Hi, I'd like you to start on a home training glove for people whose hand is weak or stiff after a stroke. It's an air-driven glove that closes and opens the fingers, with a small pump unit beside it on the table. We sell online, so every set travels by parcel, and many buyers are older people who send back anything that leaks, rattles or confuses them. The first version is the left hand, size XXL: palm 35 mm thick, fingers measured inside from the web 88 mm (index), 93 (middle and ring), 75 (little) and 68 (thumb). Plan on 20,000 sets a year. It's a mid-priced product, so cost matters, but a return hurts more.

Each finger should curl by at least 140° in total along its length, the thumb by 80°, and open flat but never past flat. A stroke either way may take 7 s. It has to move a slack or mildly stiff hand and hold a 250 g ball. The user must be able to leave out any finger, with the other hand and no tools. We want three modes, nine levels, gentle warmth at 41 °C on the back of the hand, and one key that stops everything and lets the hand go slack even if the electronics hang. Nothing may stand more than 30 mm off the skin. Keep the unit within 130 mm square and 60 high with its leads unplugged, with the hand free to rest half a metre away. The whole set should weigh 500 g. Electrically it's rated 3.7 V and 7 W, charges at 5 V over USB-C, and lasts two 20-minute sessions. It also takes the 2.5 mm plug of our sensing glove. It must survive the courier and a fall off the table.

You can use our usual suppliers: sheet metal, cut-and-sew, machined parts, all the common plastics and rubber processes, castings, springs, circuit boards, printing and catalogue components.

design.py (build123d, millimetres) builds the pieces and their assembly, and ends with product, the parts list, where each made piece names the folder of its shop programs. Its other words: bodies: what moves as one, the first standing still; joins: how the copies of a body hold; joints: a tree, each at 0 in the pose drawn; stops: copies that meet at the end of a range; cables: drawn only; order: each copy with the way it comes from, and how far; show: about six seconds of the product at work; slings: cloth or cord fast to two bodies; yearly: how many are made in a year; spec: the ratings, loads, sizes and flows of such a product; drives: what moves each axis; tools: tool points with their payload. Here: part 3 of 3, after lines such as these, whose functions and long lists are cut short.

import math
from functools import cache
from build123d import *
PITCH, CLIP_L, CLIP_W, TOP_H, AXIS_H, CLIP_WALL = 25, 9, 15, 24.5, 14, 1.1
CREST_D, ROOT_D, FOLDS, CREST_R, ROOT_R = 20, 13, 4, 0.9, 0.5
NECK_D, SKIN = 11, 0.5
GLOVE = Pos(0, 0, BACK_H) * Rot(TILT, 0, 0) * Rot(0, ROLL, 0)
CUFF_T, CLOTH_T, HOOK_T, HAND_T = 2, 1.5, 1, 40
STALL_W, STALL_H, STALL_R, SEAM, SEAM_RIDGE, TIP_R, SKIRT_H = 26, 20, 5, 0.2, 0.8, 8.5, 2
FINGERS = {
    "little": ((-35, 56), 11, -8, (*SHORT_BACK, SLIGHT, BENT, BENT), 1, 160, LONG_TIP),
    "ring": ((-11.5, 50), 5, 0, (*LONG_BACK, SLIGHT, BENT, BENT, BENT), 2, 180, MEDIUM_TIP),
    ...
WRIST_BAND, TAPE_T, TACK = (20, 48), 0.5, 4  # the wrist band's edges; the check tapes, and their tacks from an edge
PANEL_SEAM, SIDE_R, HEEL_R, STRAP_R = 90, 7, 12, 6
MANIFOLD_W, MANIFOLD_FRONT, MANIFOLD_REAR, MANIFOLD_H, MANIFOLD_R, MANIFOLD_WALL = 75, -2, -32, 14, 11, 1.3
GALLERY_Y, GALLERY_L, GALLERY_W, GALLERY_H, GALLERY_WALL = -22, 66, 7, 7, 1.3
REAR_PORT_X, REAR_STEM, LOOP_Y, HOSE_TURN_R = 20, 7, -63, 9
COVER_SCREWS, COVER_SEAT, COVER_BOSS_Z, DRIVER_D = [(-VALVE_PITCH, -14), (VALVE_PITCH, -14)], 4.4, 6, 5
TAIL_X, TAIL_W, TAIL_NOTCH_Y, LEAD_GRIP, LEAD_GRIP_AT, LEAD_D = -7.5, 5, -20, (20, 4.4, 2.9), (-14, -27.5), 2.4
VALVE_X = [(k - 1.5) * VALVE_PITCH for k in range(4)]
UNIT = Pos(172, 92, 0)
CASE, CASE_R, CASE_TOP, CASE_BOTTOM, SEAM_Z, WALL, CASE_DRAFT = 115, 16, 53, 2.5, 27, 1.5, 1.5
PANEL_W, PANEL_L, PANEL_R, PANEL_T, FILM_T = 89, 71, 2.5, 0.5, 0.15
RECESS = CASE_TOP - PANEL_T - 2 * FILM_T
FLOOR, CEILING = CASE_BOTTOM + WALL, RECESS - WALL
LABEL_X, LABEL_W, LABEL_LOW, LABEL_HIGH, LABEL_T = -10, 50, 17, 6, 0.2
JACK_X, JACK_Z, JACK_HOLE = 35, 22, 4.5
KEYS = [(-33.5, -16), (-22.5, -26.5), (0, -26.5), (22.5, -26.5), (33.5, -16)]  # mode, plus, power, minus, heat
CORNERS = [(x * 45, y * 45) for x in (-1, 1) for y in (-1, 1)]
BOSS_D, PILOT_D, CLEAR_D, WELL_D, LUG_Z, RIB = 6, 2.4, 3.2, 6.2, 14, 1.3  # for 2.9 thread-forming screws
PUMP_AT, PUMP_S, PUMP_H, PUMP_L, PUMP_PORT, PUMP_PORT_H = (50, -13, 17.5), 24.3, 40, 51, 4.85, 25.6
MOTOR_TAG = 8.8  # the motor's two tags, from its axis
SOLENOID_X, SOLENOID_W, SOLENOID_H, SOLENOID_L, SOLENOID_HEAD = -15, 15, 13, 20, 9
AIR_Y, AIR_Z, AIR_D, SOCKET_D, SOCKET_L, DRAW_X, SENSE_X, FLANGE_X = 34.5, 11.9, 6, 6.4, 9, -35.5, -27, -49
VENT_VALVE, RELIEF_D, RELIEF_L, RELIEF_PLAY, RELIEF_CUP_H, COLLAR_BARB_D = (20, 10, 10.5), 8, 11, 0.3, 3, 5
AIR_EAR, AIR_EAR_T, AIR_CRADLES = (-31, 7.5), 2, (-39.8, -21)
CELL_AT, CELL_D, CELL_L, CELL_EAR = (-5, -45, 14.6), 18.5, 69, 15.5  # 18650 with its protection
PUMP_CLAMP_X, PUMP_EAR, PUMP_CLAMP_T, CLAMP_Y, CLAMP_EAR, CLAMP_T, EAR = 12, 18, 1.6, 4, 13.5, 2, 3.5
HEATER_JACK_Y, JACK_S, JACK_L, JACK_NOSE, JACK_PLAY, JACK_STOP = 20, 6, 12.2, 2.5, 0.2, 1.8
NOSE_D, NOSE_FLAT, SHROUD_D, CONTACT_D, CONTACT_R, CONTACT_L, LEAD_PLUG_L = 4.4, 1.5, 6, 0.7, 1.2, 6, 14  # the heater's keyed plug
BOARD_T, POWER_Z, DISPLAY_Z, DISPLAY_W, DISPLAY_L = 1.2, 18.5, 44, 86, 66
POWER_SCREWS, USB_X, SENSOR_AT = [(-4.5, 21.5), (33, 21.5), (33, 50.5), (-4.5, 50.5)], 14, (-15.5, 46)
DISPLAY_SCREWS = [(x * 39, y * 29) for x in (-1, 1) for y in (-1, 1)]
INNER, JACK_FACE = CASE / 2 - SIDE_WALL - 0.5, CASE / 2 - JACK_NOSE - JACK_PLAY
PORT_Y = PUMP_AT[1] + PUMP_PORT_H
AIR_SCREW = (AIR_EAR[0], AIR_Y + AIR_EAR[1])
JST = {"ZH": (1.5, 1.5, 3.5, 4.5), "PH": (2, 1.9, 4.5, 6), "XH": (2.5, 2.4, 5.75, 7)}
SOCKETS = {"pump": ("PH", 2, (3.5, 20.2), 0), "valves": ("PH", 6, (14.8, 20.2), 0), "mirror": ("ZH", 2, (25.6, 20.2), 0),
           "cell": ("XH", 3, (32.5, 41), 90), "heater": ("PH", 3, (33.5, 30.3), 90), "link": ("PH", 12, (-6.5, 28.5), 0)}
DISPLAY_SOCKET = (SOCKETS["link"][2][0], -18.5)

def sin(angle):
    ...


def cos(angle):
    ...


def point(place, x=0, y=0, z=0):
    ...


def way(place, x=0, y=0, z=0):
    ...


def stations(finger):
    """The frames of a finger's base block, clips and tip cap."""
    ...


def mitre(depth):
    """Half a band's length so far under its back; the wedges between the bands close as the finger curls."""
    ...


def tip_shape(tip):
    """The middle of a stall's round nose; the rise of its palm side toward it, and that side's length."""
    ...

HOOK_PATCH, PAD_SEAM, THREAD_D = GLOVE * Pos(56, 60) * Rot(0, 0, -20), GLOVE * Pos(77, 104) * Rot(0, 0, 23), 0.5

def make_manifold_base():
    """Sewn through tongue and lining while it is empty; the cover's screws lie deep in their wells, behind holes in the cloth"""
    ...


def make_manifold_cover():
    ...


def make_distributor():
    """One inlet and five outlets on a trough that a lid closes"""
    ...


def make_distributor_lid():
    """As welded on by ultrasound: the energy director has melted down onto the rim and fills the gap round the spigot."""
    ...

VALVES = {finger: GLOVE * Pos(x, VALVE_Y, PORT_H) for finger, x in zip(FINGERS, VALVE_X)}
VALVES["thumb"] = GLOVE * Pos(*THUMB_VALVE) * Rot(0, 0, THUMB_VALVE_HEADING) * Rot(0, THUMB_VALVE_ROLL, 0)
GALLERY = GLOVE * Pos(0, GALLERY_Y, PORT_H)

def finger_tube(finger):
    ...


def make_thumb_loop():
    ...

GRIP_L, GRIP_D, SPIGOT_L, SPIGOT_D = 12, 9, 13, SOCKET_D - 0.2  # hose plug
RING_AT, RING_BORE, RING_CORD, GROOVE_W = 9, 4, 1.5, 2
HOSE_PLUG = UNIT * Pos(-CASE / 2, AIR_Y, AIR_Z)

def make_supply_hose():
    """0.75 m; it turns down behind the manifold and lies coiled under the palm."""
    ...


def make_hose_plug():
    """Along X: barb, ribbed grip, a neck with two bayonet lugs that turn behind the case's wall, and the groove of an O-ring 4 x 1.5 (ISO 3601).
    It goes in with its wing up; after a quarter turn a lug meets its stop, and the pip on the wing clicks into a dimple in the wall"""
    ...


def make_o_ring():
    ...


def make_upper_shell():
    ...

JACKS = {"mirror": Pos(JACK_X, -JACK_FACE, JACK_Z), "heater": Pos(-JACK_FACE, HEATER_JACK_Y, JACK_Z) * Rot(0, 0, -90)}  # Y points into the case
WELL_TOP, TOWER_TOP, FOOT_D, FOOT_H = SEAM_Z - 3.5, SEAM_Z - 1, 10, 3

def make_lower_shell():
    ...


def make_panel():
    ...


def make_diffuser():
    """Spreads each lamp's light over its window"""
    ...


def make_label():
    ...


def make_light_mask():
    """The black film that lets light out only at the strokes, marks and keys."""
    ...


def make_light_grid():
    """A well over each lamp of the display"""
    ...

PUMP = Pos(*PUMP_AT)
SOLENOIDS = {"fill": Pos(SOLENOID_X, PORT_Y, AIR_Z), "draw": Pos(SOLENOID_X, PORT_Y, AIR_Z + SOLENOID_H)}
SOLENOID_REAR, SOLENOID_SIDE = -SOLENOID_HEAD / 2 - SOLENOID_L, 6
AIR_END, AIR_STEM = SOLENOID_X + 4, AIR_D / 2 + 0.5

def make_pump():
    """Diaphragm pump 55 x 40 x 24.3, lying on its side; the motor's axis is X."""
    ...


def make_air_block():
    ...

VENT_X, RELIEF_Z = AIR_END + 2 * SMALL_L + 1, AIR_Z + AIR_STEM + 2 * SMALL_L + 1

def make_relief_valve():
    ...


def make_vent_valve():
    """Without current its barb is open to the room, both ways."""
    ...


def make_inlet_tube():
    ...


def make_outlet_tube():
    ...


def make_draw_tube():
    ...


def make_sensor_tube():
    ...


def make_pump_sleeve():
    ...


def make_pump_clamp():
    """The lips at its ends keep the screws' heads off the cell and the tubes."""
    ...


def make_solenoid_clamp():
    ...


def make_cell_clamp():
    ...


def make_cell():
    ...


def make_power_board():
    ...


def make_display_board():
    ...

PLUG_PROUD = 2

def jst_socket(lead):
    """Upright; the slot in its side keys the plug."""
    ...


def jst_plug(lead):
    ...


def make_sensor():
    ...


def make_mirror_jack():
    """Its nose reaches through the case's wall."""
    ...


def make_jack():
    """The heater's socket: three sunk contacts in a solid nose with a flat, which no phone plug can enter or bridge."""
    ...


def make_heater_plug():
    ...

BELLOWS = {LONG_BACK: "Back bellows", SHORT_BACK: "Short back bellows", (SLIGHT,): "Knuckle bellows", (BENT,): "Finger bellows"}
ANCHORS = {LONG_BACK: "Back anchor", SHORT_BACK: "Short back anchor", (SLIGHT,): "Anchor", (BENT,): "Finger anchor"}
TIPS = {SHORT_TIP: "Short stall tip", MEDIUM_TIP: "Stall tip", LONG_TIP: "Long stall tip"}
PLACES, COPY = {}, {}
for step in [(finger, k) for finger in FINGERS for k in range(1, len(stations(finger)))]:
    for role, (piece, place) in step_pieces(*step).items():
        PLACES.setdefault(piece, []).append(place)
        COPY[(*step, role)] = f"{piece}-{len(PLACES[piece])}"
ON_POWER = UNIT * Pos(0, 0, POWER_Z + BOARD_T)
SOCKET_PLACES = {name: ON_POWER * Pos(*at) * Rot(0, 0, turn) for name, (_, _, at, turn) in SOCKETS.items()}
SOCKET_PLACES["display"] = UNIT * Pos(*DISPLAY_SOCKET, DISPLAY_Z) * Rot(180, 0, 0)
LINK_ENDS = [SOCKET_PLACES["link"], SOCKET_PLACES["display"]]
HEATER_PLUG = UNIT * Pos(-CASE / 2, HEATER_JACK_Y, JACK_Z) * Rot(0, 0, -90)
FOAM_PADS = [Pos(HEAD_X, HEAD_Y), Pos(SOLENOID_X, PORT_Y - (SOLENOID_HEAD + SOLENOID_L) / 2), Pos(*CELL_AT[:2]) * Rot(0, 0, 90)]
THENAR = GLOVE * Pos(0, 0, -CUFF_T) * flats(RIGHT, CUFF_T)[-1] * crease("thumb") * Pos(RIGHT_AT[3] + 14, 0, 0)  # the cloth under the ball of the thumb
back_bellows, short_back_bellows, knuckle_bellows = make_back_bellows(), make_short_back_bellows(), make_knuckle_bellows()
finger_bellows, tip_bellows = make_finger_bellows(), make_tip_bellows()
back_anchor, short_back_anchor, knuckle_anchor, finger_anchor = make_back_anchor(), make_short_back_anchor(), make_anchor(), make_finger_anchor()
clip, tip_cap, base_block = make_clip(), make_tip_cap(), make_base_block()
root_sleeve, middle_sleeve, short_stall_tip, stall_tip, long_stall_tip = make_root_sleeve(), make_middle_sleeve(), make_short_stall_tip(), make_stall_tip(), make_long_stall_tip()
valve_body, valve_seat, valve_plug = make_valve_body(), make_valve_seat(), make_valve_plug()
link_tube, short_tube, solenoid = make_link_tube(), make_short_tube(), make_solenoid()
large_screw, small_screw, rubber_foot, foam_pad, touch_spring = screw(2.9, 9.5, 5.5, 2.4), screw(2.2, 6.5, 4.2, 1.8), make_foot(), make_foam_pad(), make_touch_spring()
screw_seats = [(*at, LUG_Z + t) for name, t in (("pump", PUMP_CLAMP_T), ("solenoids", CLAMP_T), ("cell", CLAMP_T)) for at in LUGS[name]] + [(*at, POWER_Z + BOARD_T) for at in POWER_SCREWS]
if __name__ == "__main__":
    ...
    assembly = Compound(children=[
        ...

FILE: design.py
        *[place * long_stall_tip for place in PLACES["Long stall tip"]],  # Long stall tip
        *[place * back_anchor for place in PLACES["Back anchor"]],  # Back anchor
        *[place * short_back_anchor for place in PLACES["Short back anchor"]],  # Short back anchor
        *[place * knuckle_anchor for place in PLACES["Anchor"]],  # Anchor
        *[place * finger_anchor for place in PLACES["Finger anchor"]],  # Finger anchor
        *[stations(finger)[0] * base_block for finger in FINGERS],  # Base block
        *[place * back_bellows for place in PLACES["Back bellows"]],  # Back bellows
        *[place * short_back_bellows for place in PLACES["Short back bellows"]],  # Short back bellows
        *[place * knuckle_bellows for place in PLACES["Knuckle bellows"]],  # Knuckle bellows
        *[place * finger_bellows for place in PLACES["Finger bellows"]],  # Finger bellows
        *[place * tip_bellows for place in PLACES["Tip bellows"]],  # Tip bellows
        *[place * clip for place in PLACES["Clip"]],  # Clip
        *[place * tip_cap for place in PLACES["Tip cap"]],  # Tip cap
        finger_tube("little"),  # Little tube-1
        finger_tube("ring"),  # Ring tube-1
        finger_tube("middle"),  # Middle tube-1
        finger_tube("index"),  # Index tube-1
        finger_tube("thumb"),  # Thumb tube-1
        *[place * valve_body for place in VALVES.values()],  # Valve body
        *[place * valve_seat for place in VALVES.values()],  # Valve seat
        *[place * valve_plug for place in VALVES.values()],  # Valve plug
        *[GALLERY * Pos(x, GALLERY_W / 2 + 0.3, 0) * Rot(-90, 0, 0) * link_tube for x in VALVE_X],  # Link tube
        GLOVE * make_manifold_base(),  # Manifold base-1
        GLOVE * make_manifold_cover(),  # Manifold cover-1
        GALLERY * make_distributor(),  # Distributor-1
        GALLERY * Pos(0, 0, GALLERY_H / 2) * make_distributor_lid(),  # Distributor lid-1
        make_thumb_loop(),  # Thumb loop-1
        make_supply_hose(),  # Supply hose-1
        HOSE_PLUG * make_hose_plug(),  # Hose plug-1
        HOSE_PLUG * Pos(RING_AT, 0, 0) * Rot(0, 90, 0) * make_o_ring(),  # O-ring-1
        UNIT * make_lower_shell(),  # Lower shell-1
        UNIT * make_upper_shell(),  # Upper shell-1
        UNIT * Pos(0, 0, RECESS) * make_diffuser(),  # Diffuser-1
        UNIT * Pos(0, 0, RECESS + FILM_T) * make_light_mask(),  # Light mask-1
        UNIT * Pos(0, 0, CASE_TOP - PANEL_T) * make_panel(),  # Panel-1
        UNIT * Pos(LABEL_X, -CASE / 2, SEAM_Z) * Rot(90 + CASE_DRAFT, 0, 0) * make_label(),  # Label-1
        *[UNIT * Pos(x, y, FOOT_H) * rubber_foot for x, y in CORNERS],  # Foot
        *[UNIT * Pos(0, 0, FLOOR) * place * foam_pad for place in FOAM_PADS],  # Foam pad
        UNIT * PUMP * make_pump(),  # Pump-1
        UNIT * Pos(PUMP_CLAMP_X, *PUMP_AT[1:]) * Rot(0, 90, 0) * make_pump_sleeve(),  # Pump sleeve-1
        UNIT * Pos(PUMP_CLAMP_X, PUMP_AT[1], LUG_Z) * Rot(0, 0, 90) * make_pump_clamp(),  # Pump clamp-1
        *[UNIT * place * solenoid for place in SOLENOIDS.values()],  # Solenoid
        UNIT * Pos(SOLENOID_X, CLAMP_Y, LUG_Z) * make_solenoid_clamp(),  # Solenoid clamp-1
        UNIT * Pos(0, AIR_Y, AIR_Z) * make_air_block(),  # Air block-1
        UNIT * Pos(DRAW_X, AIR_Y, RELIEF_Z) * make_relief_valve(),  # Relief valve-1
        UNIT * Pos(VENT_X, AIR_Y, AIR_Z) * make_vent_valve(),  # Vent valve-1
        UNIT * Pos(VENT_X + VENT_VALVE[0] / 2 + 1, AIR_Y, AIR_Z + VENT_VALVE[2] / 2) * Rot(0, 0, 90) * foam_pad,  # Foam pad-4
        UNIT * make_inlet_tube(),  # Inlet tube-1
        UNIT * make_outlet_tube(),  # Outlet tube-1
        UNIT * make_draw_tube(),  # Draw tube-1
        UNIT * make_sensor_tube(),  # Sensor tube-1
        UNIT * Pos(SOLENOID_X, (PORT_Y + SOLENOID_HEAD / 2 + AIR_Y - AIR_STEM) / 2, AIR_Z) * Rot(90, 0, 0) * short_tube,  # Short tube-1
        UNIT * Pos((AIR_END + VENT_X) / 2, AIR_Y, AIR_Z) * Rot(0, 90, 0) * short_tube,  # Short tube-2
        UNIT * Pos(DRAW_X, AIR_Y, (AIR_Z + AIR_STEM + RELIEF_Z) / 2) * short_tube,  # Short tube-3
        UNIT * Pos(*CELL_AT) * make_cell(),  # Cell-1
        UNIT * Pos(*CELL_AT[:2], LUG_Z) * Rot(0, 0, 90) * make_cell_clamp(),  # Cell clamp-1
        UNIT * Pos(0, 0, POWER_Z) * make_power_board(),  # Power board-1
        ON_POWER * Pos(*SENSOR_AT) * make_sensor(),  # Pressure sensor-1
        UNIT * Pos(0, 0, DISPLAY_Z) * make_display_board(),  # Display board-1
        UNIT * Pos(0, 0, DISPLAY_Z + BOARD_T) * make_light_grid(),  # Light grid-1
        *[UNIT * Pos(x, y, DISPLAY_Z + BOARD_T) * touch_spring for x, y in KEYS],  # Touch spring
        SOCKET_PLACES["pump"] * jst_socket("pump"),  # Socket PH2-1
        SOCKET_PLACES["pump"] * jst_plug("pump"),  # Plug PH2-1
        SOCKET_PLACES["valves"] * jst_socket("valves"),  # Socket PH6-1
        SOCKET_PLACES["valves"] * jst_plug("valves"),  # Plug PH6-1
        SOCKET_PLACES["mirror"] * jst_socket("mirror"),  # Socket ZH2-1
        SOCKET_PLACES["mirror"] * jst_plug("mirror"),  # Plug ZH2-1
        SOCKET_PLACES["cell"] * jst_socket("cell"),  # Socket XH3-1
        SOCKET_PLACES["cell"] * jst_plug("cell"),  # Plug XH3-1
        SOCKET_PLACES["heater"] * jst_socket("heater"),  # Socket PH3-1
        SOCKET_PLACES["heater"] * jst_plug("heater"),  # Plug PH3-1
        *[place * jst_socket("link") for place in LINK_ENDS],  # Socket PH12
        *[place * jst_plug("link") for place in LINK_ENDS],  # Plug PH12
        UNIT * JACKS["mirror"] * make_mirror_jack(),  # Mirror jack-1
        UNIT * JACKS["heater"] * make_jack(),  # Jack-1
        HEATER_PLUG * make_heater_plug(),  # Heater plug-1
        *[UNIT * Pos(*seat) * large_screw for seat in screw_seats],  # Screw
        *[UNIT * Pos(x, y, WELL_TOP) * Rot(180, 0, 0) * large_screw for x, y in CORNERS],  # Screw
        *[UNIT * Pos(x, y, DISPLAY_Z) * Rot(180, 0, 0) * small_screw for x, y in DISPLAY_SCREWS],  # Small screw
        *[GLOVE * Pos(x, y, COVER_SEAT) * Rot(180, 0, 0) * small_screw for x, y in COVER_SCREWS],  # Small screw
        UNIT * Pos(*AIR_SCREW, AIR_Z + AIR_EAR_T / 2) * small_screw,  # Small screw-7
    ])


# ---------------------------------------------------------------- product

def made(name, material, finish, **more):
    return {name: {"folder": name.lower().replace(" ", "_"), "material": material, "finish": finish, **more}}


def bought(name, what, finish=None, material=None, grams=None, **more):
    given = {"bought": what, "finish": finish, "material": material, "grams": grams, **more}
    return {name: {word: value for word, value in given.items() if value is not None}}


BLUE, BLACK, WHITE = "#0c24c8 fabric", "#141417 plastic", "#ececea plastic"
PIECES = [
    made("Back panel", "fabric", "#0b0b0d fabric"),  # loop-faced neoprene; the blue cloth is jersey-faced neoprene
    made("Knuckle panel", "fabric", BLUE),
    *[made(name, "fabric", BLUE) for name in ("Root sleeve", "Middle sleeve", *TIPS.values())],
    *[made(name, "fabric", "#0f38ec fabric") for name in ("Strap", "Web pad")],
    bought("Hook patch", "hook tape 10 x 30", "black fabric", "fabric"),
    bought("Hook tape", "hook tape 20 x 25", "black fabric", "fabric"),
    bought("Heater", "self-limiting PTC heating film 3.7 V 1.1 W with film thermistor and 42 C thermal cut-out", "#3a2a18 plastic", "PET", 2),
    made("Lining", "fabric", "#0b0b0d fabric"),
    *[made(name, "TPU", "#0c5cae plastic") for name in ANCHORS.values()],  # 55 Shore D
    *[made(name, "PVC", "#1a1a1d plastic", flexible=True) for name in (*BELLOWS.values(), "Tip bellows")],  # 95 Shore A, stiff enough for the folds to stay in line at full pressure, with a polymeric plasticiser that leaves ABS alone
    *[made(name, "ABS", BLACK) for name in ("Base block", "Clip", "Tip cap", "Manifold base", "Manifold cover", "Distributor")],
    made("Distributor lid", "ABS", BLACK, set=True),
    made("Valve body", "acetal (POM)", BLACK),
    made("Valve seat", "TPE", "black rubber"),  # 55 Shore A
    made("Valve plug", "acetal (POM)", "#dcdce8 plastic"),
    *[bought(name, "silicone tube 4 x 7, cut to length", "#17171a rubber", "silicone") for name in (*[f"{finger.title()} tube" for finger in FINGERS], "Link tube", "Thumb loop", "Supply hose")],
    made("Hose plug", "acetal (POM)", BLACK),
    bought("O-ring", "ORING 4x1.5"),
    *[made(name, "ABS", WHITE) for name in ("Lower shell", "Upper shell", "Pump clamp", "Solenoid clamp", "Cell clamp", "Light grid")],
    made("Panel", "PC", "#060608 clear"),
    made("Light mask", "PET", "#020203 plastic"),
    made("Diffuser", "PET", "#d4ccf4 plastic"),
    made("Label", "PET", "#a4a9ba plastic"),
    bought("Foot", "FOOT 10x3"),
    made("Foam pad", "foam", "dark grey foam"),
    bought("Pump", "diaphragm air pump 6 V 0.2 A with brushed motor, 3 L/min, +120 / -65 kPa", "zinc steel", "PA6", 71),
    made("Pump sleeve", "rubber", "black rubber"),
    bought("Solenoid", "three-way solenoid air valve 6 V 0.15 A", "zinc steel", "mild steel S235", 15),
    made("Air block", "ABS", WHITE),
    bought("Relief valve", "air relief valve 110 kPa", "white plastic", "acetal (POM)", 1),
    bought("Vent valve", "normally open two-way solenoid air valve 6 V 0.06 A", "zinc steel", "mild steel S235", 7),
    *[bought(f"{name} tube", "silicone tube 3 x 5, cut to length", "#d8dcdc rubber", "silicone") for name in ("Inlet", "Outlet", "Draw", "Short")],
    bought("Sensor tube", "silicone tube 2.5 x 5, cut to length", "#d8dcdc rubber", "silicone"),
    bought("Cell", "lithium cell 18650, 3.7 V 1800 mAh, with protection circuit, thermistor and leads", "#2f7fd0 plastic", "steel DC01", 42),
    *[made(name, "FR4", "green") for name in ("Power board", "Display board")],
    bought("Pressure sensor", "pressure sensor XGZP6859D, -100 to 200 kPa", "black plastic", "PBT-GF30", 0.5),
    bought("Touch spring", "touch key spring 9 x 8, 7 fitted", "chrome", "spring steel", 0.2),
    *[bought(f"Socket {series}{pins}", f"JST {series} socket, {pins} pins, upright", "#f0ead8 plastic", "PA6") for series, pins, *_ in SOCKETS.values()],
    *[bought(f"Plug {series}{pins}", f"JST {series} plug, {pins} pins", "white plastic", "PA6") for series, pins, *_ in SOCKETS.values()],
    bought("Mirror jack", "2.5 mm two-pole jack socket", "#8c8478 plastic", "PBT-GF30", 1),
    bought("Jack", "keyed round three-pin socket 2 A", "#8c8478 plastic", "PBT-GF30", 1),
    bought("Heater plug", "keyed round three-pin plug, moulded on its lead", "black plastic", "PVC", 2),
    bought("Screw", "TAPPING 2.9x9.5"),
    bought("Small screw", "TAPPING 2.2x6.5"),
]


def count(piece, n):
    return [f"{piece}-{k}" for k in range(1, n + 1)]


def put(copies, place=Location(), x=0, y=0, z=0, then=None):
    """A step of assembly: the copies come from x, y, z in that frame, after a first move from then."""
    copies, move = [copies] if isinstance(copies, str) else copies, way(place, x, y, z)
    if then:
        return {"put": copies, "path": [list(move), list(way(place, *then))]}
    return {"put": copies, "from": list(move.normalized()), "travel": move.length}


bodies, joints, drives, slings, stops, flows, tools = {"hand": ["Back panel-1"]}, [], [], [], [], [], []
joins, sewing, actuators, plumbing, opened, closed, carriers = [], [], [], [], {}, {}, {}
FOLD_AREA, PRESSURE, VACUUM, STROKE_S = math.pi / 4 * ((CREST_D + ROOT_D) / 2 - 2 * SKIN) ** 2, 105, 55, 6  # mm2, kPa, kPa, seconds a stroke
CLOSING, OPENING = (round(kpa * FOLD_AREA * AXIS_H / 1e6, 2) for kpa in (PRESSURE, VACUUM))  # N m
# The glove holds 126 ml open and 163 shut. The vent valve dumps at each reversal, so the pump, whose 50 ml/s fall evenly to its end pressures, starts each stroke from room pressure.
# Against the rated torque it closes the hand in 4 s and opens it in 6; the peak builds only while the fist is held, after 10 s.
# Of these torques, folds and strip take 0.05 N m at 15 degrees from their rest, and 0.09 at 30.
for n, (finger, (_, _, _, bends, on_back, whole, _)) in enumerate(FINGERS.items(), 1):
    frames, body, block, root = stations(finger), "hand", f"Base block-{n}", COPY[finger, on_back + 1, "anchor"]
    clip_before = folds_before = anchor_before = block
    strip, stalls, lengths, clips = [], [], [], []
    joins += [[block, "Back panel-1", "sew"], [root, "Back panel-1", "sew"], *[[root, "Knuckle panel-1", "sew"]] * (on_back > 1)]
    for k, bend in enumerate(bends, 1):
        clip_k, anchor_k = COPY[finger, k, "clip"], COPY.get((finger, k, "anchor"), root)
        if k > on_back:
            name, folds_k, most = f"{finger} {k - on_back}", COPY[finger, k, "bellows"], max(whole / (len(bends) - on_back), bend + 4)
            bodies[name], carriers[finger, k] = [clip_k, anchor_k, folds_k], name
            joints.append({"name": name, "type": "hinge", "on": body, "moves": name, "at": list(point(frames[k - 1], y=PITCH / 2)),
                           "axis": list(way(frames[k], x=-1)), "range": [-bend, most - bend], "flexes": folds_k})
            drives.append({"joint": name, "by": [clip_before, folds_k], "rated": OPENING, "peak": CLOSING, "speed": round(most / STROKE_S, 1)})
            slings.append([anchor_k, body, name])  # the strip is a soft strap, fast on both sides of the hinge
            if (finger, k, "stall") in COPY:
                cloth = COPY[finger, k, "stall"]
                bodies[name].append(cloth)
                stalls.append(put(cloth, frames[k], y=6, z=-12))
            else:
                slings.append([cloth, body, name])
            joins += [[anchor_k, cloth, "sew"], [anchor_k, anchor_before, "sew" if anchor_k == root else "weld"], [folds_k, folds_before, "glue"]]
            strip.append(put(anchor_k, frames[k - 1], z=-15))
            lengths.append(put(folds_k, frames[k - 1], y=15))
            opened[name], closed[name], body, folds_before, anchor_before = -bend, 0, name, folds_k, anchor_k
        joins.append([clip_k, anchor_k, "snap"])
        clips.append(put(clip_k, frames[k], z=25))
        clip_before = clip_k
    joins += [[clip_k, anchor_k, "sew"], [folds_k, clip_k, "glue"]]
    sewing += [{"group": f"{finger} stall", "steps": [*strip, *stalls, put(clip_k, frames[-1], y=22)]}, put(f"@{finger} stall", frames[0], y=12, then=(0, 60, 60)), put(block, frames[0], z=40)]
    actuators += [{"group": f"{finger} bellows", "steps": lengths}, put(f"@{finger} bellows", frames[0], y=8, then=(0, 20, 40)), *clips[:-1]]
    valve, plug_n, seat_n, body_n, tube_n = f"{finger} valve", f"Valve plug-{n}", f"Valve seat-{n}", f"Valve body-{n}", f"{finger.title()} tube-1"
    bodies[valve] = [plug_n]
    joints.append({"name": valve, "type": "hinge", "on": "hand", "moves": valve, "at": list(point(VALVES[finger])), "axis": list(way(VALVES[finger], z=1)),
                   "range": [0, 90], "holds_by": [plug_n, body_n]})
    stops += [{"joint": valve, "at": angle, "between": [plug_n, body_n]} for angle in (0, 90)]
    joins += [[plug_n, body_n, "snap"], [seat_n, body_n, "press"], [tube_n, f"Base block-{n}", "press"], [tube_n, body_n, "press"], [body_n, "Thumb loop-1" if finger == "thumb" else f"Link tube-{n}", "press"]]
    plumbing.append(put(tube_n, frames[0], z=30))
    flows.append({"of": "air", "bar": PRESSURE / 100, "in": list(point(HOSE_PLUG, SPIGOT_L - 1)), "out": list(point(frames[-1], z=AXIS_H)), "open": {valve: 0}, "shut": {valve: 90}, "bore": 2})
    tools.append({"on": anchor_k, "at": list(point(frames[-1], z=-STALL_H / 2)), "payload_kg": 0.05})  # a ball of 0.25 kg among five fingers

KINDS = {**{name: f"{series}{pins}-1" for name, (series, pins, *_) in SOCKETS.items()}, "display": "PH12-2"}
PAIRS = [(f"Socket {kind}", f"Plug {kind}", name) for name, kind in KINDS.items()]
joins += [
    *[[a, b, "sew"] for a, b in (("Knuckle panel-1", "Back panel-1"), ("Strap-1", "Back panel-1"), ("Web pad-1", "Strap-1"), ("Hook patch-1", "Strap-1"), ("Hook tape-1", "Back panel-1"),
                                 ("Lining-1", "Back panel-1"), ("Manifold base-1", "Back panel-1"))],
    *[[a, b, "glue"] for a, b in (("Heater-1", "Back panel-1"), ("Diffuser-1", "Upper shell-1"), ("Light mask-1", "Diffuser-1"), ("Panel-1", "Light mask-1"), ("Label-1", "Lower shell-1"))],  # all self-adhesive
    *[[copy, "Lower shell-1", "glue"] for copy in count("Foot", 4) + count("Foam pad", 3)], ["Foam pad-4", "Vent valve-1", "glue"],  # self-adhesive
    ["Distributor lid-1", "Distributor-1", "weld"], ["Pump sleeve-1", "Pump-1", "press"],
    *[[copy, "Distributor-1", "press"] for copy in count("Link tube", 4) + ["Thumb loop-1", "Supply hose-1"]],
    ["Supply hose-1", "Hose plug-1", "press"], ["O-ring-1", "Air block-1", "press"], ["Hose plug-1", "Lower shell-1", "snap"],
    *[[hose, end, "press"] for hose, ends in (("Inlet tube-1", ("Pump-1", "Solenoid-2")), ("Outlet tube-1", ("Pump-1", "Solenoid-1")), ("Draw tube-1", ("Solenoid-2", "Air block-1")),
                                              ("Short tube-1", ("Solenoid-1", "Air block-1")), ("Short tube-2", ("Air block-1", "Vent valve-1")),
                                              ("Short tube-3", ("Air block-1", "Relief valve-1")), ("Sensor tube-1", ("Air block-1", "Pressure sensor-1"))) for end in ends],
    ["Pressure sensor-1", "Power board-1", "solder"], *[[copy, "Display board-1", "solder"] for copy in count("Touch spring", 5)],
    *[[socket, "Display board-1" if name == "display" else "Power board-1", "solder"] for socket, _, name in PAIRS],
    *[[plug, socket, "press"] for socket, plug, _ in PAIRS], ["Heater plug-1", "Jack-1", "press"],
]

order = [
    {"put": ["Back panel-1"]},
    put("Heater-1", GLOVE, y=-70), put("Lining-1", GLOVE, z=-5, then=(0, -70, 0)), put("Manifold base-1", GLOVE, z=25),  # the base is sewn on while it is empty
    put("Hook tape-1", GLOVE, y=-60), put(["Knuckle panel-1", "Hook patch-1"], GLOVE, z=40),  # the patch is sewn to the strap first and comes with it
    *sewing, *actuators,
    {"group": "manifold", "steps": [
        {"put": ["Distributor-1"]}, put("Distributor lid-1", GLOVE, z=15), put(count("Link tube", 4), GLOVE, y=25),
        put(count("Valve body", 4), GLOVE, y=25), put(count("Valve seat", 4), GLOVE, z=20)]},
    put("@manifold", GLOVE, z=40), put("Manifold cover-1", GLOVE, z=25), put(["Small screw-5", "Small screw-6"], GLOVE, z=-15), *plumbing,
    put("Valve body-5", VALVES["thumb"], y=-40), put("Valve seat-5", VALVES["thumb"], z=20),
    *[put(plug, place, z=25) for plug, place in zip(count("Valve plug", 5), VALVES.values())], put("Thumb loop-1", GLOVE, y=-30),
    {"put": ["Strap-1"], "in_place": "wound"}, put("Web pad-1", GLOVE, z=10, then=(-5, 0, 30)),
    put("Supply hose-1", GLOVE, y=-10, then=(0, 0, -70)),
    {"group": "unit", "steps": [
        {"put": ["Lower shell-1"]}, put(count("Foam pad", 3), z=40), put("Cell-1", z=40),
        *[{**put(copy, place, y=3, then=(0, 0, 25)), "turn": {"at": list(point(UNIT * place, y=-JACK_NOSE / 2)), "axis": list(way(place, x=1)), "angle": 8}}  # nose first, then down before its stop
          for copy, place in zip(("Mirror jack-1", "Jack-1"), JACKS.values())],
        {"group": "air", "steps": [
            {"put": ["Air block-1"]}, put("Short tube-1", y=-20), put("Solenoid-1", y=-20), put("Solenoid-2", z=20), put("Draw tube-1", y=-65),
            put(["Short tube-2", "Inlet tube-1", "Outlet tube-1"], x=20), put("Short tube-3", z=20), put("Relief valve-1", z=20),
            {"group": "pump", "steps": [{"put": ["Pump-1"]}, put("Pump sleeve-1", x=-30)]}, put("Vent valve-1", x=45), put("@pump", x=45)]},
        put("@air", z=40), put(["Pump clamp-1", "Solenoid clamp-1", "Cell clamp-1", "Small screw-7", "Foam pad-4"], z=30),
        {"group": "power", "steps": [{"put": ["Power board-1"]}, put(["Pressure sensor-1", *[socket for socket, _, name in PAIRS if name != "display"]], z=15)]},
        put("@power", z=30), put(count("Screw", 9), z=40), put(["Sensor tube-1", *[plug for _, plug, name in PAIRS if name != "display"]], z=30),
        {"group": "display", "steps": [{"put": ["Display board-1"]}, put(["Light grid-1", *count("Touch spring", 5)], z=15), put("Socket PH12-2", z=-15)]},
        {"group": "lid", "steps": [
            {"put": ["Upper shell-1"]}, put("@display", z=-35), put([*count("Small screw", 4), "Plug PH12-2"], z=-30),  # the lid lies on its back behind the base while the link is plugged in
            put("Diffuser-1", z=10), put("Light mask-1", z=10), put("Panel-1", z=10)]},
        put("@lid", z=30), put(count("Screw", 13)[9:], z=-40), put(count("Foot", 4), z=-10), put("Label-1", y=-10), put("Heater plug-1", x=-35),
        {"group": "hose plug", "steps": [{"put": ["Hose plug-1"]}, put("O-ring-1", x=10)]},
        {**put("@hose plug", x=-30), "turn": {"at": list(point(HOSE_PLUG)), "axis": [1, 0, 0], "angle": -90}}]},
    put("@unit", x=40),
]


def wires(socket, colours, *route, d=1, shift=0):
    """A wire from each of some pins of a plug, shift pins off its middle, straight out and then along a route of (place in the unit, way, step to the next wire)."""
    found, (pitch, _, _, high) = [], JST[SOCKETS[socket][0]]
    for k, colour in enumerate(colours):
        side = k - (len(colours) - 1) / 2
        through = [["hand", list(point(SOCKET_PLACES[socket], pitch * (side + shift), 0, high + PLUG_PROUD)), [0, 0, 1]]]
        through += [["hand", list(point(UNIT, *at) + Vector(step) * side), list(along)] for at, along, step in route]
        found.append({"d": d, "finish": f"{colour} plastic", "through": through})
    return found


def stitches(place, z, corners):
    """Thread that lies on the cloth at z, from corner to corner."""
    ends = [point(place, x, y, z + THREAD_D / 2) for x, y in corners]
    return [{"d": THREAD_D, "finish": "#0a1478 fabric", "through": [["hand", list(end), list((b - a).normalized())] for end in (a, b)]} for a, b in zip(ends, ends[1:])]


def overlock(body, place, long, wide=2.4, step=1.25):
    """Thread that loops to and fro across a seam, which runs along Y."""
    loops = round(long / step)
    through = [[body, list(point(place, (-1) ** k * wide / 2, (k - loops / 2) * step, THREAD_D / 2)), list(way(place, y=1))] for k in range(loops + 1)]
    return {"d": THREAD_D, "finish": "#1a38e0 fabric", "through": through}


def stall_seams(finger):
    """The hems of the skirts over the first phalanx, and the side seam of each band."""
    frames, first = stations(finger), FINGERS[finger][4] + 1
    wall = lambda k, side, z: frames[k] * Pos(side * STALL_W / 2, 0, z) * Rot(0, side * 90, 0)
    hems = [overlock(carriers[finger, first], wall(first, side, -STALL_R - SKIRT_H / 3), 2 * mitre(0) - 3) for side in (-1, 1)]
    return hems + [overlock(carriers[finger, k], wall(k, -1, SEAM_RIDGE - 1.4), 2 * mitre(0) - 1) for k in range(first + 1, len(frames) - 1)]


BETWEEN_STRIPS = (-28.2, -1, 25.8)  # where the seam of the two panels shows
seams = [*stitches(HOOK_PATCH, HOOK_T + CLOTH_T, [(-4, -13), (4, -13), (4, 3), (-4, 3), (-4, -13)]),  # the box on the strap, and the zigzag on the web pad
         *stitches(PAD_SEAM, HOOK_T + 2 * CLOTH_T, [((-1) ** k * 1.2, k - 4) for k in range(8)]),
         *[overlock("hand", GLOVE * Pos(x, PANEL_SEAM) * Rot(0, 0, 90), 4) for x in BETWEEN_STRIPS], *[seam for finger in FINGERS for seam in stall_seams(finger)]]


def check_tape(finger):
    """The stop against over-extension: a woven polyester tape 6 x 0.5 along the palm side, bar-tacked to the wrist band (the thumb's to the cloth under its ball), to each band of the stall and to its tip"""
    # It is sewn with the finger laid straight, so it goes taut there, 20 to 26 under every hinge. Full vacuum leaves 0.1 N m beyond straight: 5 N in the tape. Its slack in a curl is left out
    (x, _), _, _, _, on_back, _, tip = FINGERS[finger]
    frames = stations(finger)
    anchor_at = THENAR * Pos(0, -TACK) * Rot(0, 180, 0) if finger == "thumb" else GLOVE * Pos(x * 2 / 3, WRIST_BAND[1] - TACK, CUFF_T - HAND_T)
    under = [(k, frames[k] * Pos(0, 0, -STALL_H)) for k in range(on_back + 2, len(frames) - 1)]
    under.append((len(frames) - 1, frames[-1] * Pos(0, -mitre(STALL_H), -STALL_H) * Rot(tip_shape(tip)[1], 0, 0) * Pos(0, TACK)))
    tacks = [("hand", anchor_at * Pos(0, 0, TAPE_T / 2)), *[(carriers[finger, k], place * Pos(0, 0, -TAPE_T / 2)) for k, place in under]]
    return {"d": TAPE_T, "finish": BLUE, "through": [[body, list(place.position), list(way(place, y=1))] for body, place in tacks]}


# Rails. USB Type-C, 5 V 0.6 A, feeds the TP4056 charger, which charges between 10 and 46 C. The protected cell, 3.7 V 1800 mAh, on an XH plug (3 A), feeds VBAT through a 3 A fuse.
# VBAT feeds display and controller, 0.1 A, and through an AO3401A with a soft start the drives' rail VRUN: the heater, 0.35 A behind a resettable fuse of 0.5 A, and the MT3608 converter,
# whose 6 V drives the pump (0.2 A free, 0.45 A at full pressure), both solenoids (0.15 A each) and the vent valve (0.06 A). The heater pauses while the glove fills.
# At the end of a fist the converter gives 0.81 A, and the cell 1.8 A at 3.7 V and 2.2 A at 3.2 V; coil (3.5 A) and diode (SS34, 3 A) peak at 2.25 A.
# Pump (PH2), the three valves (PH6) and heater (PH3) each have an AO3400A on the power board; the heater's third wire is its thermistor, the cell's likewise.
# An MCP1700 (250 mA) on the power board makes 3.3 V from VBAT for the pressure sensor and the I2C pull-ups, 5 mA.
# The pressure sensor and the mirror glove's jack (ZH2) reach the controller through the twelve-wire link. Four touch keys are read by the controller on the display board.
# The power key is the stop. It has a latching touch chip on a filtered 2.5 V regulator of its own, which switches VRUN off whatever the controller or an AO3400A does.
# Without current the vent valve opens the glove to the room, from pressure and from vacuum. The relief valve opens at 110 kPa, between the working 105 and the pump's 120.
# The heater, 12 ohms, gives 1.5 W on a full cell: 0.9 kW/m2 toward the hand, which keeps skin under 43 C even if all control fails.
PAIR, TRIPLE = ("red", "black"), ("red", "black", "white")
FRONT, UP, DOWN = (0, -1, 0), (0, 0, 1), (0, 0, -1)
TERMINAL_X, COIL_Y, COIL_X = PUMP_AT[0] - PUMP_L - 3, PORT_Y + SOLENOID_REAR, SOLENOID_X + 5.5
pump_wires = wires("pump", PAIR, ((2, 13, 35), FRONT, (2, 0, 0)))
for wire, side, over in zip(pump_wires, (1, -1), (((-2, 1, 31.5), (-0.4, -0.7, -0.6)), ((0.5, -14, 32.5), (-0.4, -1, -0.2)))):
    wire["through"] += [["hand", list(point(UNIT, *at)), list(along)] for at, along in (over, ((TERMINAL_X, PUMP_AT[1] + side * MOTOR_TAG, PUMP_AT[2] + 0.25), DOWN))]
# The heater's lead is 0.8 m long. It leaves the manifold's rear under the hose, turns down inside the hose's bend, and lies coiled within its coil
LEAD_COIL_AT, LEAD_COIL_R, LEAD_PITCH = (12, 87), 23, 2.6
lead_coil = [((LEAD_COIL_AT[0] + (LEAD_COIL_R - LEAD_PITCH * a / 360) * cos(a), LEAD_COIL_AT[1] + (LEAD_COIL_R - LEAD_PITCH * a / 360) * sin(a), LEAD_D / 2), (-sin(a), cos(a), 0))
             for a in range(0, 6 * 360 - 45, 45)]
heater_lead = [(point(GLOVE, -REAR_PORT_X, y, LEAD_D / 2 + 0.1), way(GLOVE, y=-1)) for y in (LEAD_GRIP_AT[1] - LEAD_GRIP[1] / 2, MANIFOLD_REAR - 0.5)]
heater_lead += [(point(GLOVE, -16, -40.5, -5), way(GLOVE, x=0.7, z=-1)), (point(GLOVE, -6, -33, -14), way(GLOVE, x=0.5, y=1, z=-0.6)),
               ((-14, 6, 8), (-0.2, 1, -0.5)), ((-15, 36, 3), (0.2, 1, 0)), ((0, 56, 9.5), (0.8, 0.6, 0)), ((26, 70, 4.5), (0.7, 0.7, -0.3)), *lead_coil,
               ((22, 83, 5), (0.8, 0.5, 0.3)), ((52, 102, 15), (1, 0.5, 0.2)), (point(HEATER_PLUG, y=-LEAD_PLUG_L), (1, 0, 0))]
# The link is 135 long, with a service loop over the cell; with the lid on its back behind the base, its plugs are 105 apart
link_route = [((-7, 20, 40.5), FRONT), ((-12, 2, 39), (-0.3, -1, -0.3)), ((-16, -13, 32.3), (-0.2, -1, -0.45)), ((-18, -24, 29.4), (0, -1, -0.1)), ((-16, -43, 28), FRONT),
              ((-13, -50, 35), UP), ((-11, -41, 41.5), (0, 1, 0)), ((-8, -30, 37), (0, 0.7, -1)),
              ((DISPLAY_SOCKET[0], DISPLAY_SOCKET[1] - 3, 33), (0, 1, 0)), ((*DISPLAY_SOCKET, DISPLAY_Z - JST["PH"][3] - PLUG_PROUD), UP)]

cables = [
    *pump_wires,
    *wires("valves", PAIR, ((9, 12, 36.5), FRONT, (2, 0, 0)), ((7, -16, 34), (-0.1, -1, -0.3), (1.5, 0, 0)), ((-2, -25, 28.5), (-1, 0, -0.4), (0, -1.5, 0)), ((COIL_X, COIL_Y, AIR_Z + SOLENOID_H), (0, 1, 0), (0, 0, -1.5)), shift=-2),
    *wires("valves", PAIR, ((16, 11, 38), FRONT, (2, 0, 0)), ((10, -18, 35.5), (-0.4, -1, -0.2), (1.5, 0, 0)), ((-3, -28, 25), (-0.7, 0, -0.7), (0, -1.5, 0)), ((COIL_X, -20.5, 15), (0, 0.6, -0.8), (0, -1, -1)),
           ((COIL_X, COIL_Y, AIR_Z), (0, 1, 0), (0, 0, -1.5))),
    *wires("valves", PAIR, ((30, 22, 37), (1, 0.1, 0), (0, 1.5, 0)), ((42, 26, 22), DOWN, (0, 1.5, 0)), ((33, 33, AIR_Z + 2.5), (-1, 0.3, 0), (0, 1.5, 0)),
           ((VENT_X + VENT_VALVE[0], AIR_Y, AIR_Z + 2.5), (-1, 0, 0), (0, 1.5, 0)), shift=2),
    *wires("mirror", PAIR, ((28, 12, 35), FRONT, (2, 0, 0)), ((JACK_X, -24, 34), FRONT, (2, 0, 0)), ((JACK_X, JACK_L - JACK_FACE, JACK_Z + 1), FRONT, (2, 0, 0))),
    *wires("cell", TRIPLE, ((28, 33, 39), (-0.4, -0.9, 0), (1.5, 0, 0)), ((22, -34, 37), FRONT, (1.5, 0, 0)), ((22, CELL_AT[1], CELL_AT[2] + CELL_D / 2), DOWN, (1.5, 0, 0)), d=1.2),
    *wires("heater", TRIPLE, ((24, 26, 35), (-1, -0.2, 0), (0, 1.5, 0)), ((-24, HEATER_JACK_Y, 34), (-1, 0, 0), (0, 1.5, 0)), ((JACK_L - JACK_FACE, HEATER_JACK_Y, JACK_Z + 1), (-1, 0, 0), (0, 1.5, 0))),
    *wires("link", ["grey"] * SOCKETS["link"][1], *[(at, along, (JST["PH"][0], 0, 0)) for at, along in link_route], d=0.8),
    {"d": LEAD_D, "finish": "black rubber", "through": [["hand", list(at), list(along)] for at, along in heater_lead]},
    *seams, *[check_tape(finger) for finger in FINGERS],
]

product = {
    "name": "Pneumatic hand rehabilitation glove",
    "yearly": 20000,
    "pieces": {name: piece for entry in PIECES for name, piece in entry.items()},
    "bodies": bodies, "joins": joins, "joints": joints, "stops": stops, "slings": slings, "drives": drives, "tools": tools, "cables": cables, "order": order,
    "show": [
        {"light": True, "seconds": 0.3},
        {"move": opened, "seconds": 1.5},
        {"move": closed, "seconds": 1.5},
        {"move": {"little valve": 90}, "seconds": 0.6},
        {"move": {name: angle for name, angle in opened.items() if not name.startswith("little")}, "seconds": 1.2},
        {"move": closed, "seconds": 1.2},
    ],
    "spec": {"grams": 500,
             "volts": 3.7, "watts": 7, "hot": {"Heater-1": 41}, "flows": flows,
             "loads": [{"in": copy, "bar": 1.2} for copy in ("Air block-1", "Distributor-1", "Back bellows-1", "Short back bellows-1", "Knuckle bellows-1", "Finger bellows-1", "Tip bellows-1")]},
}
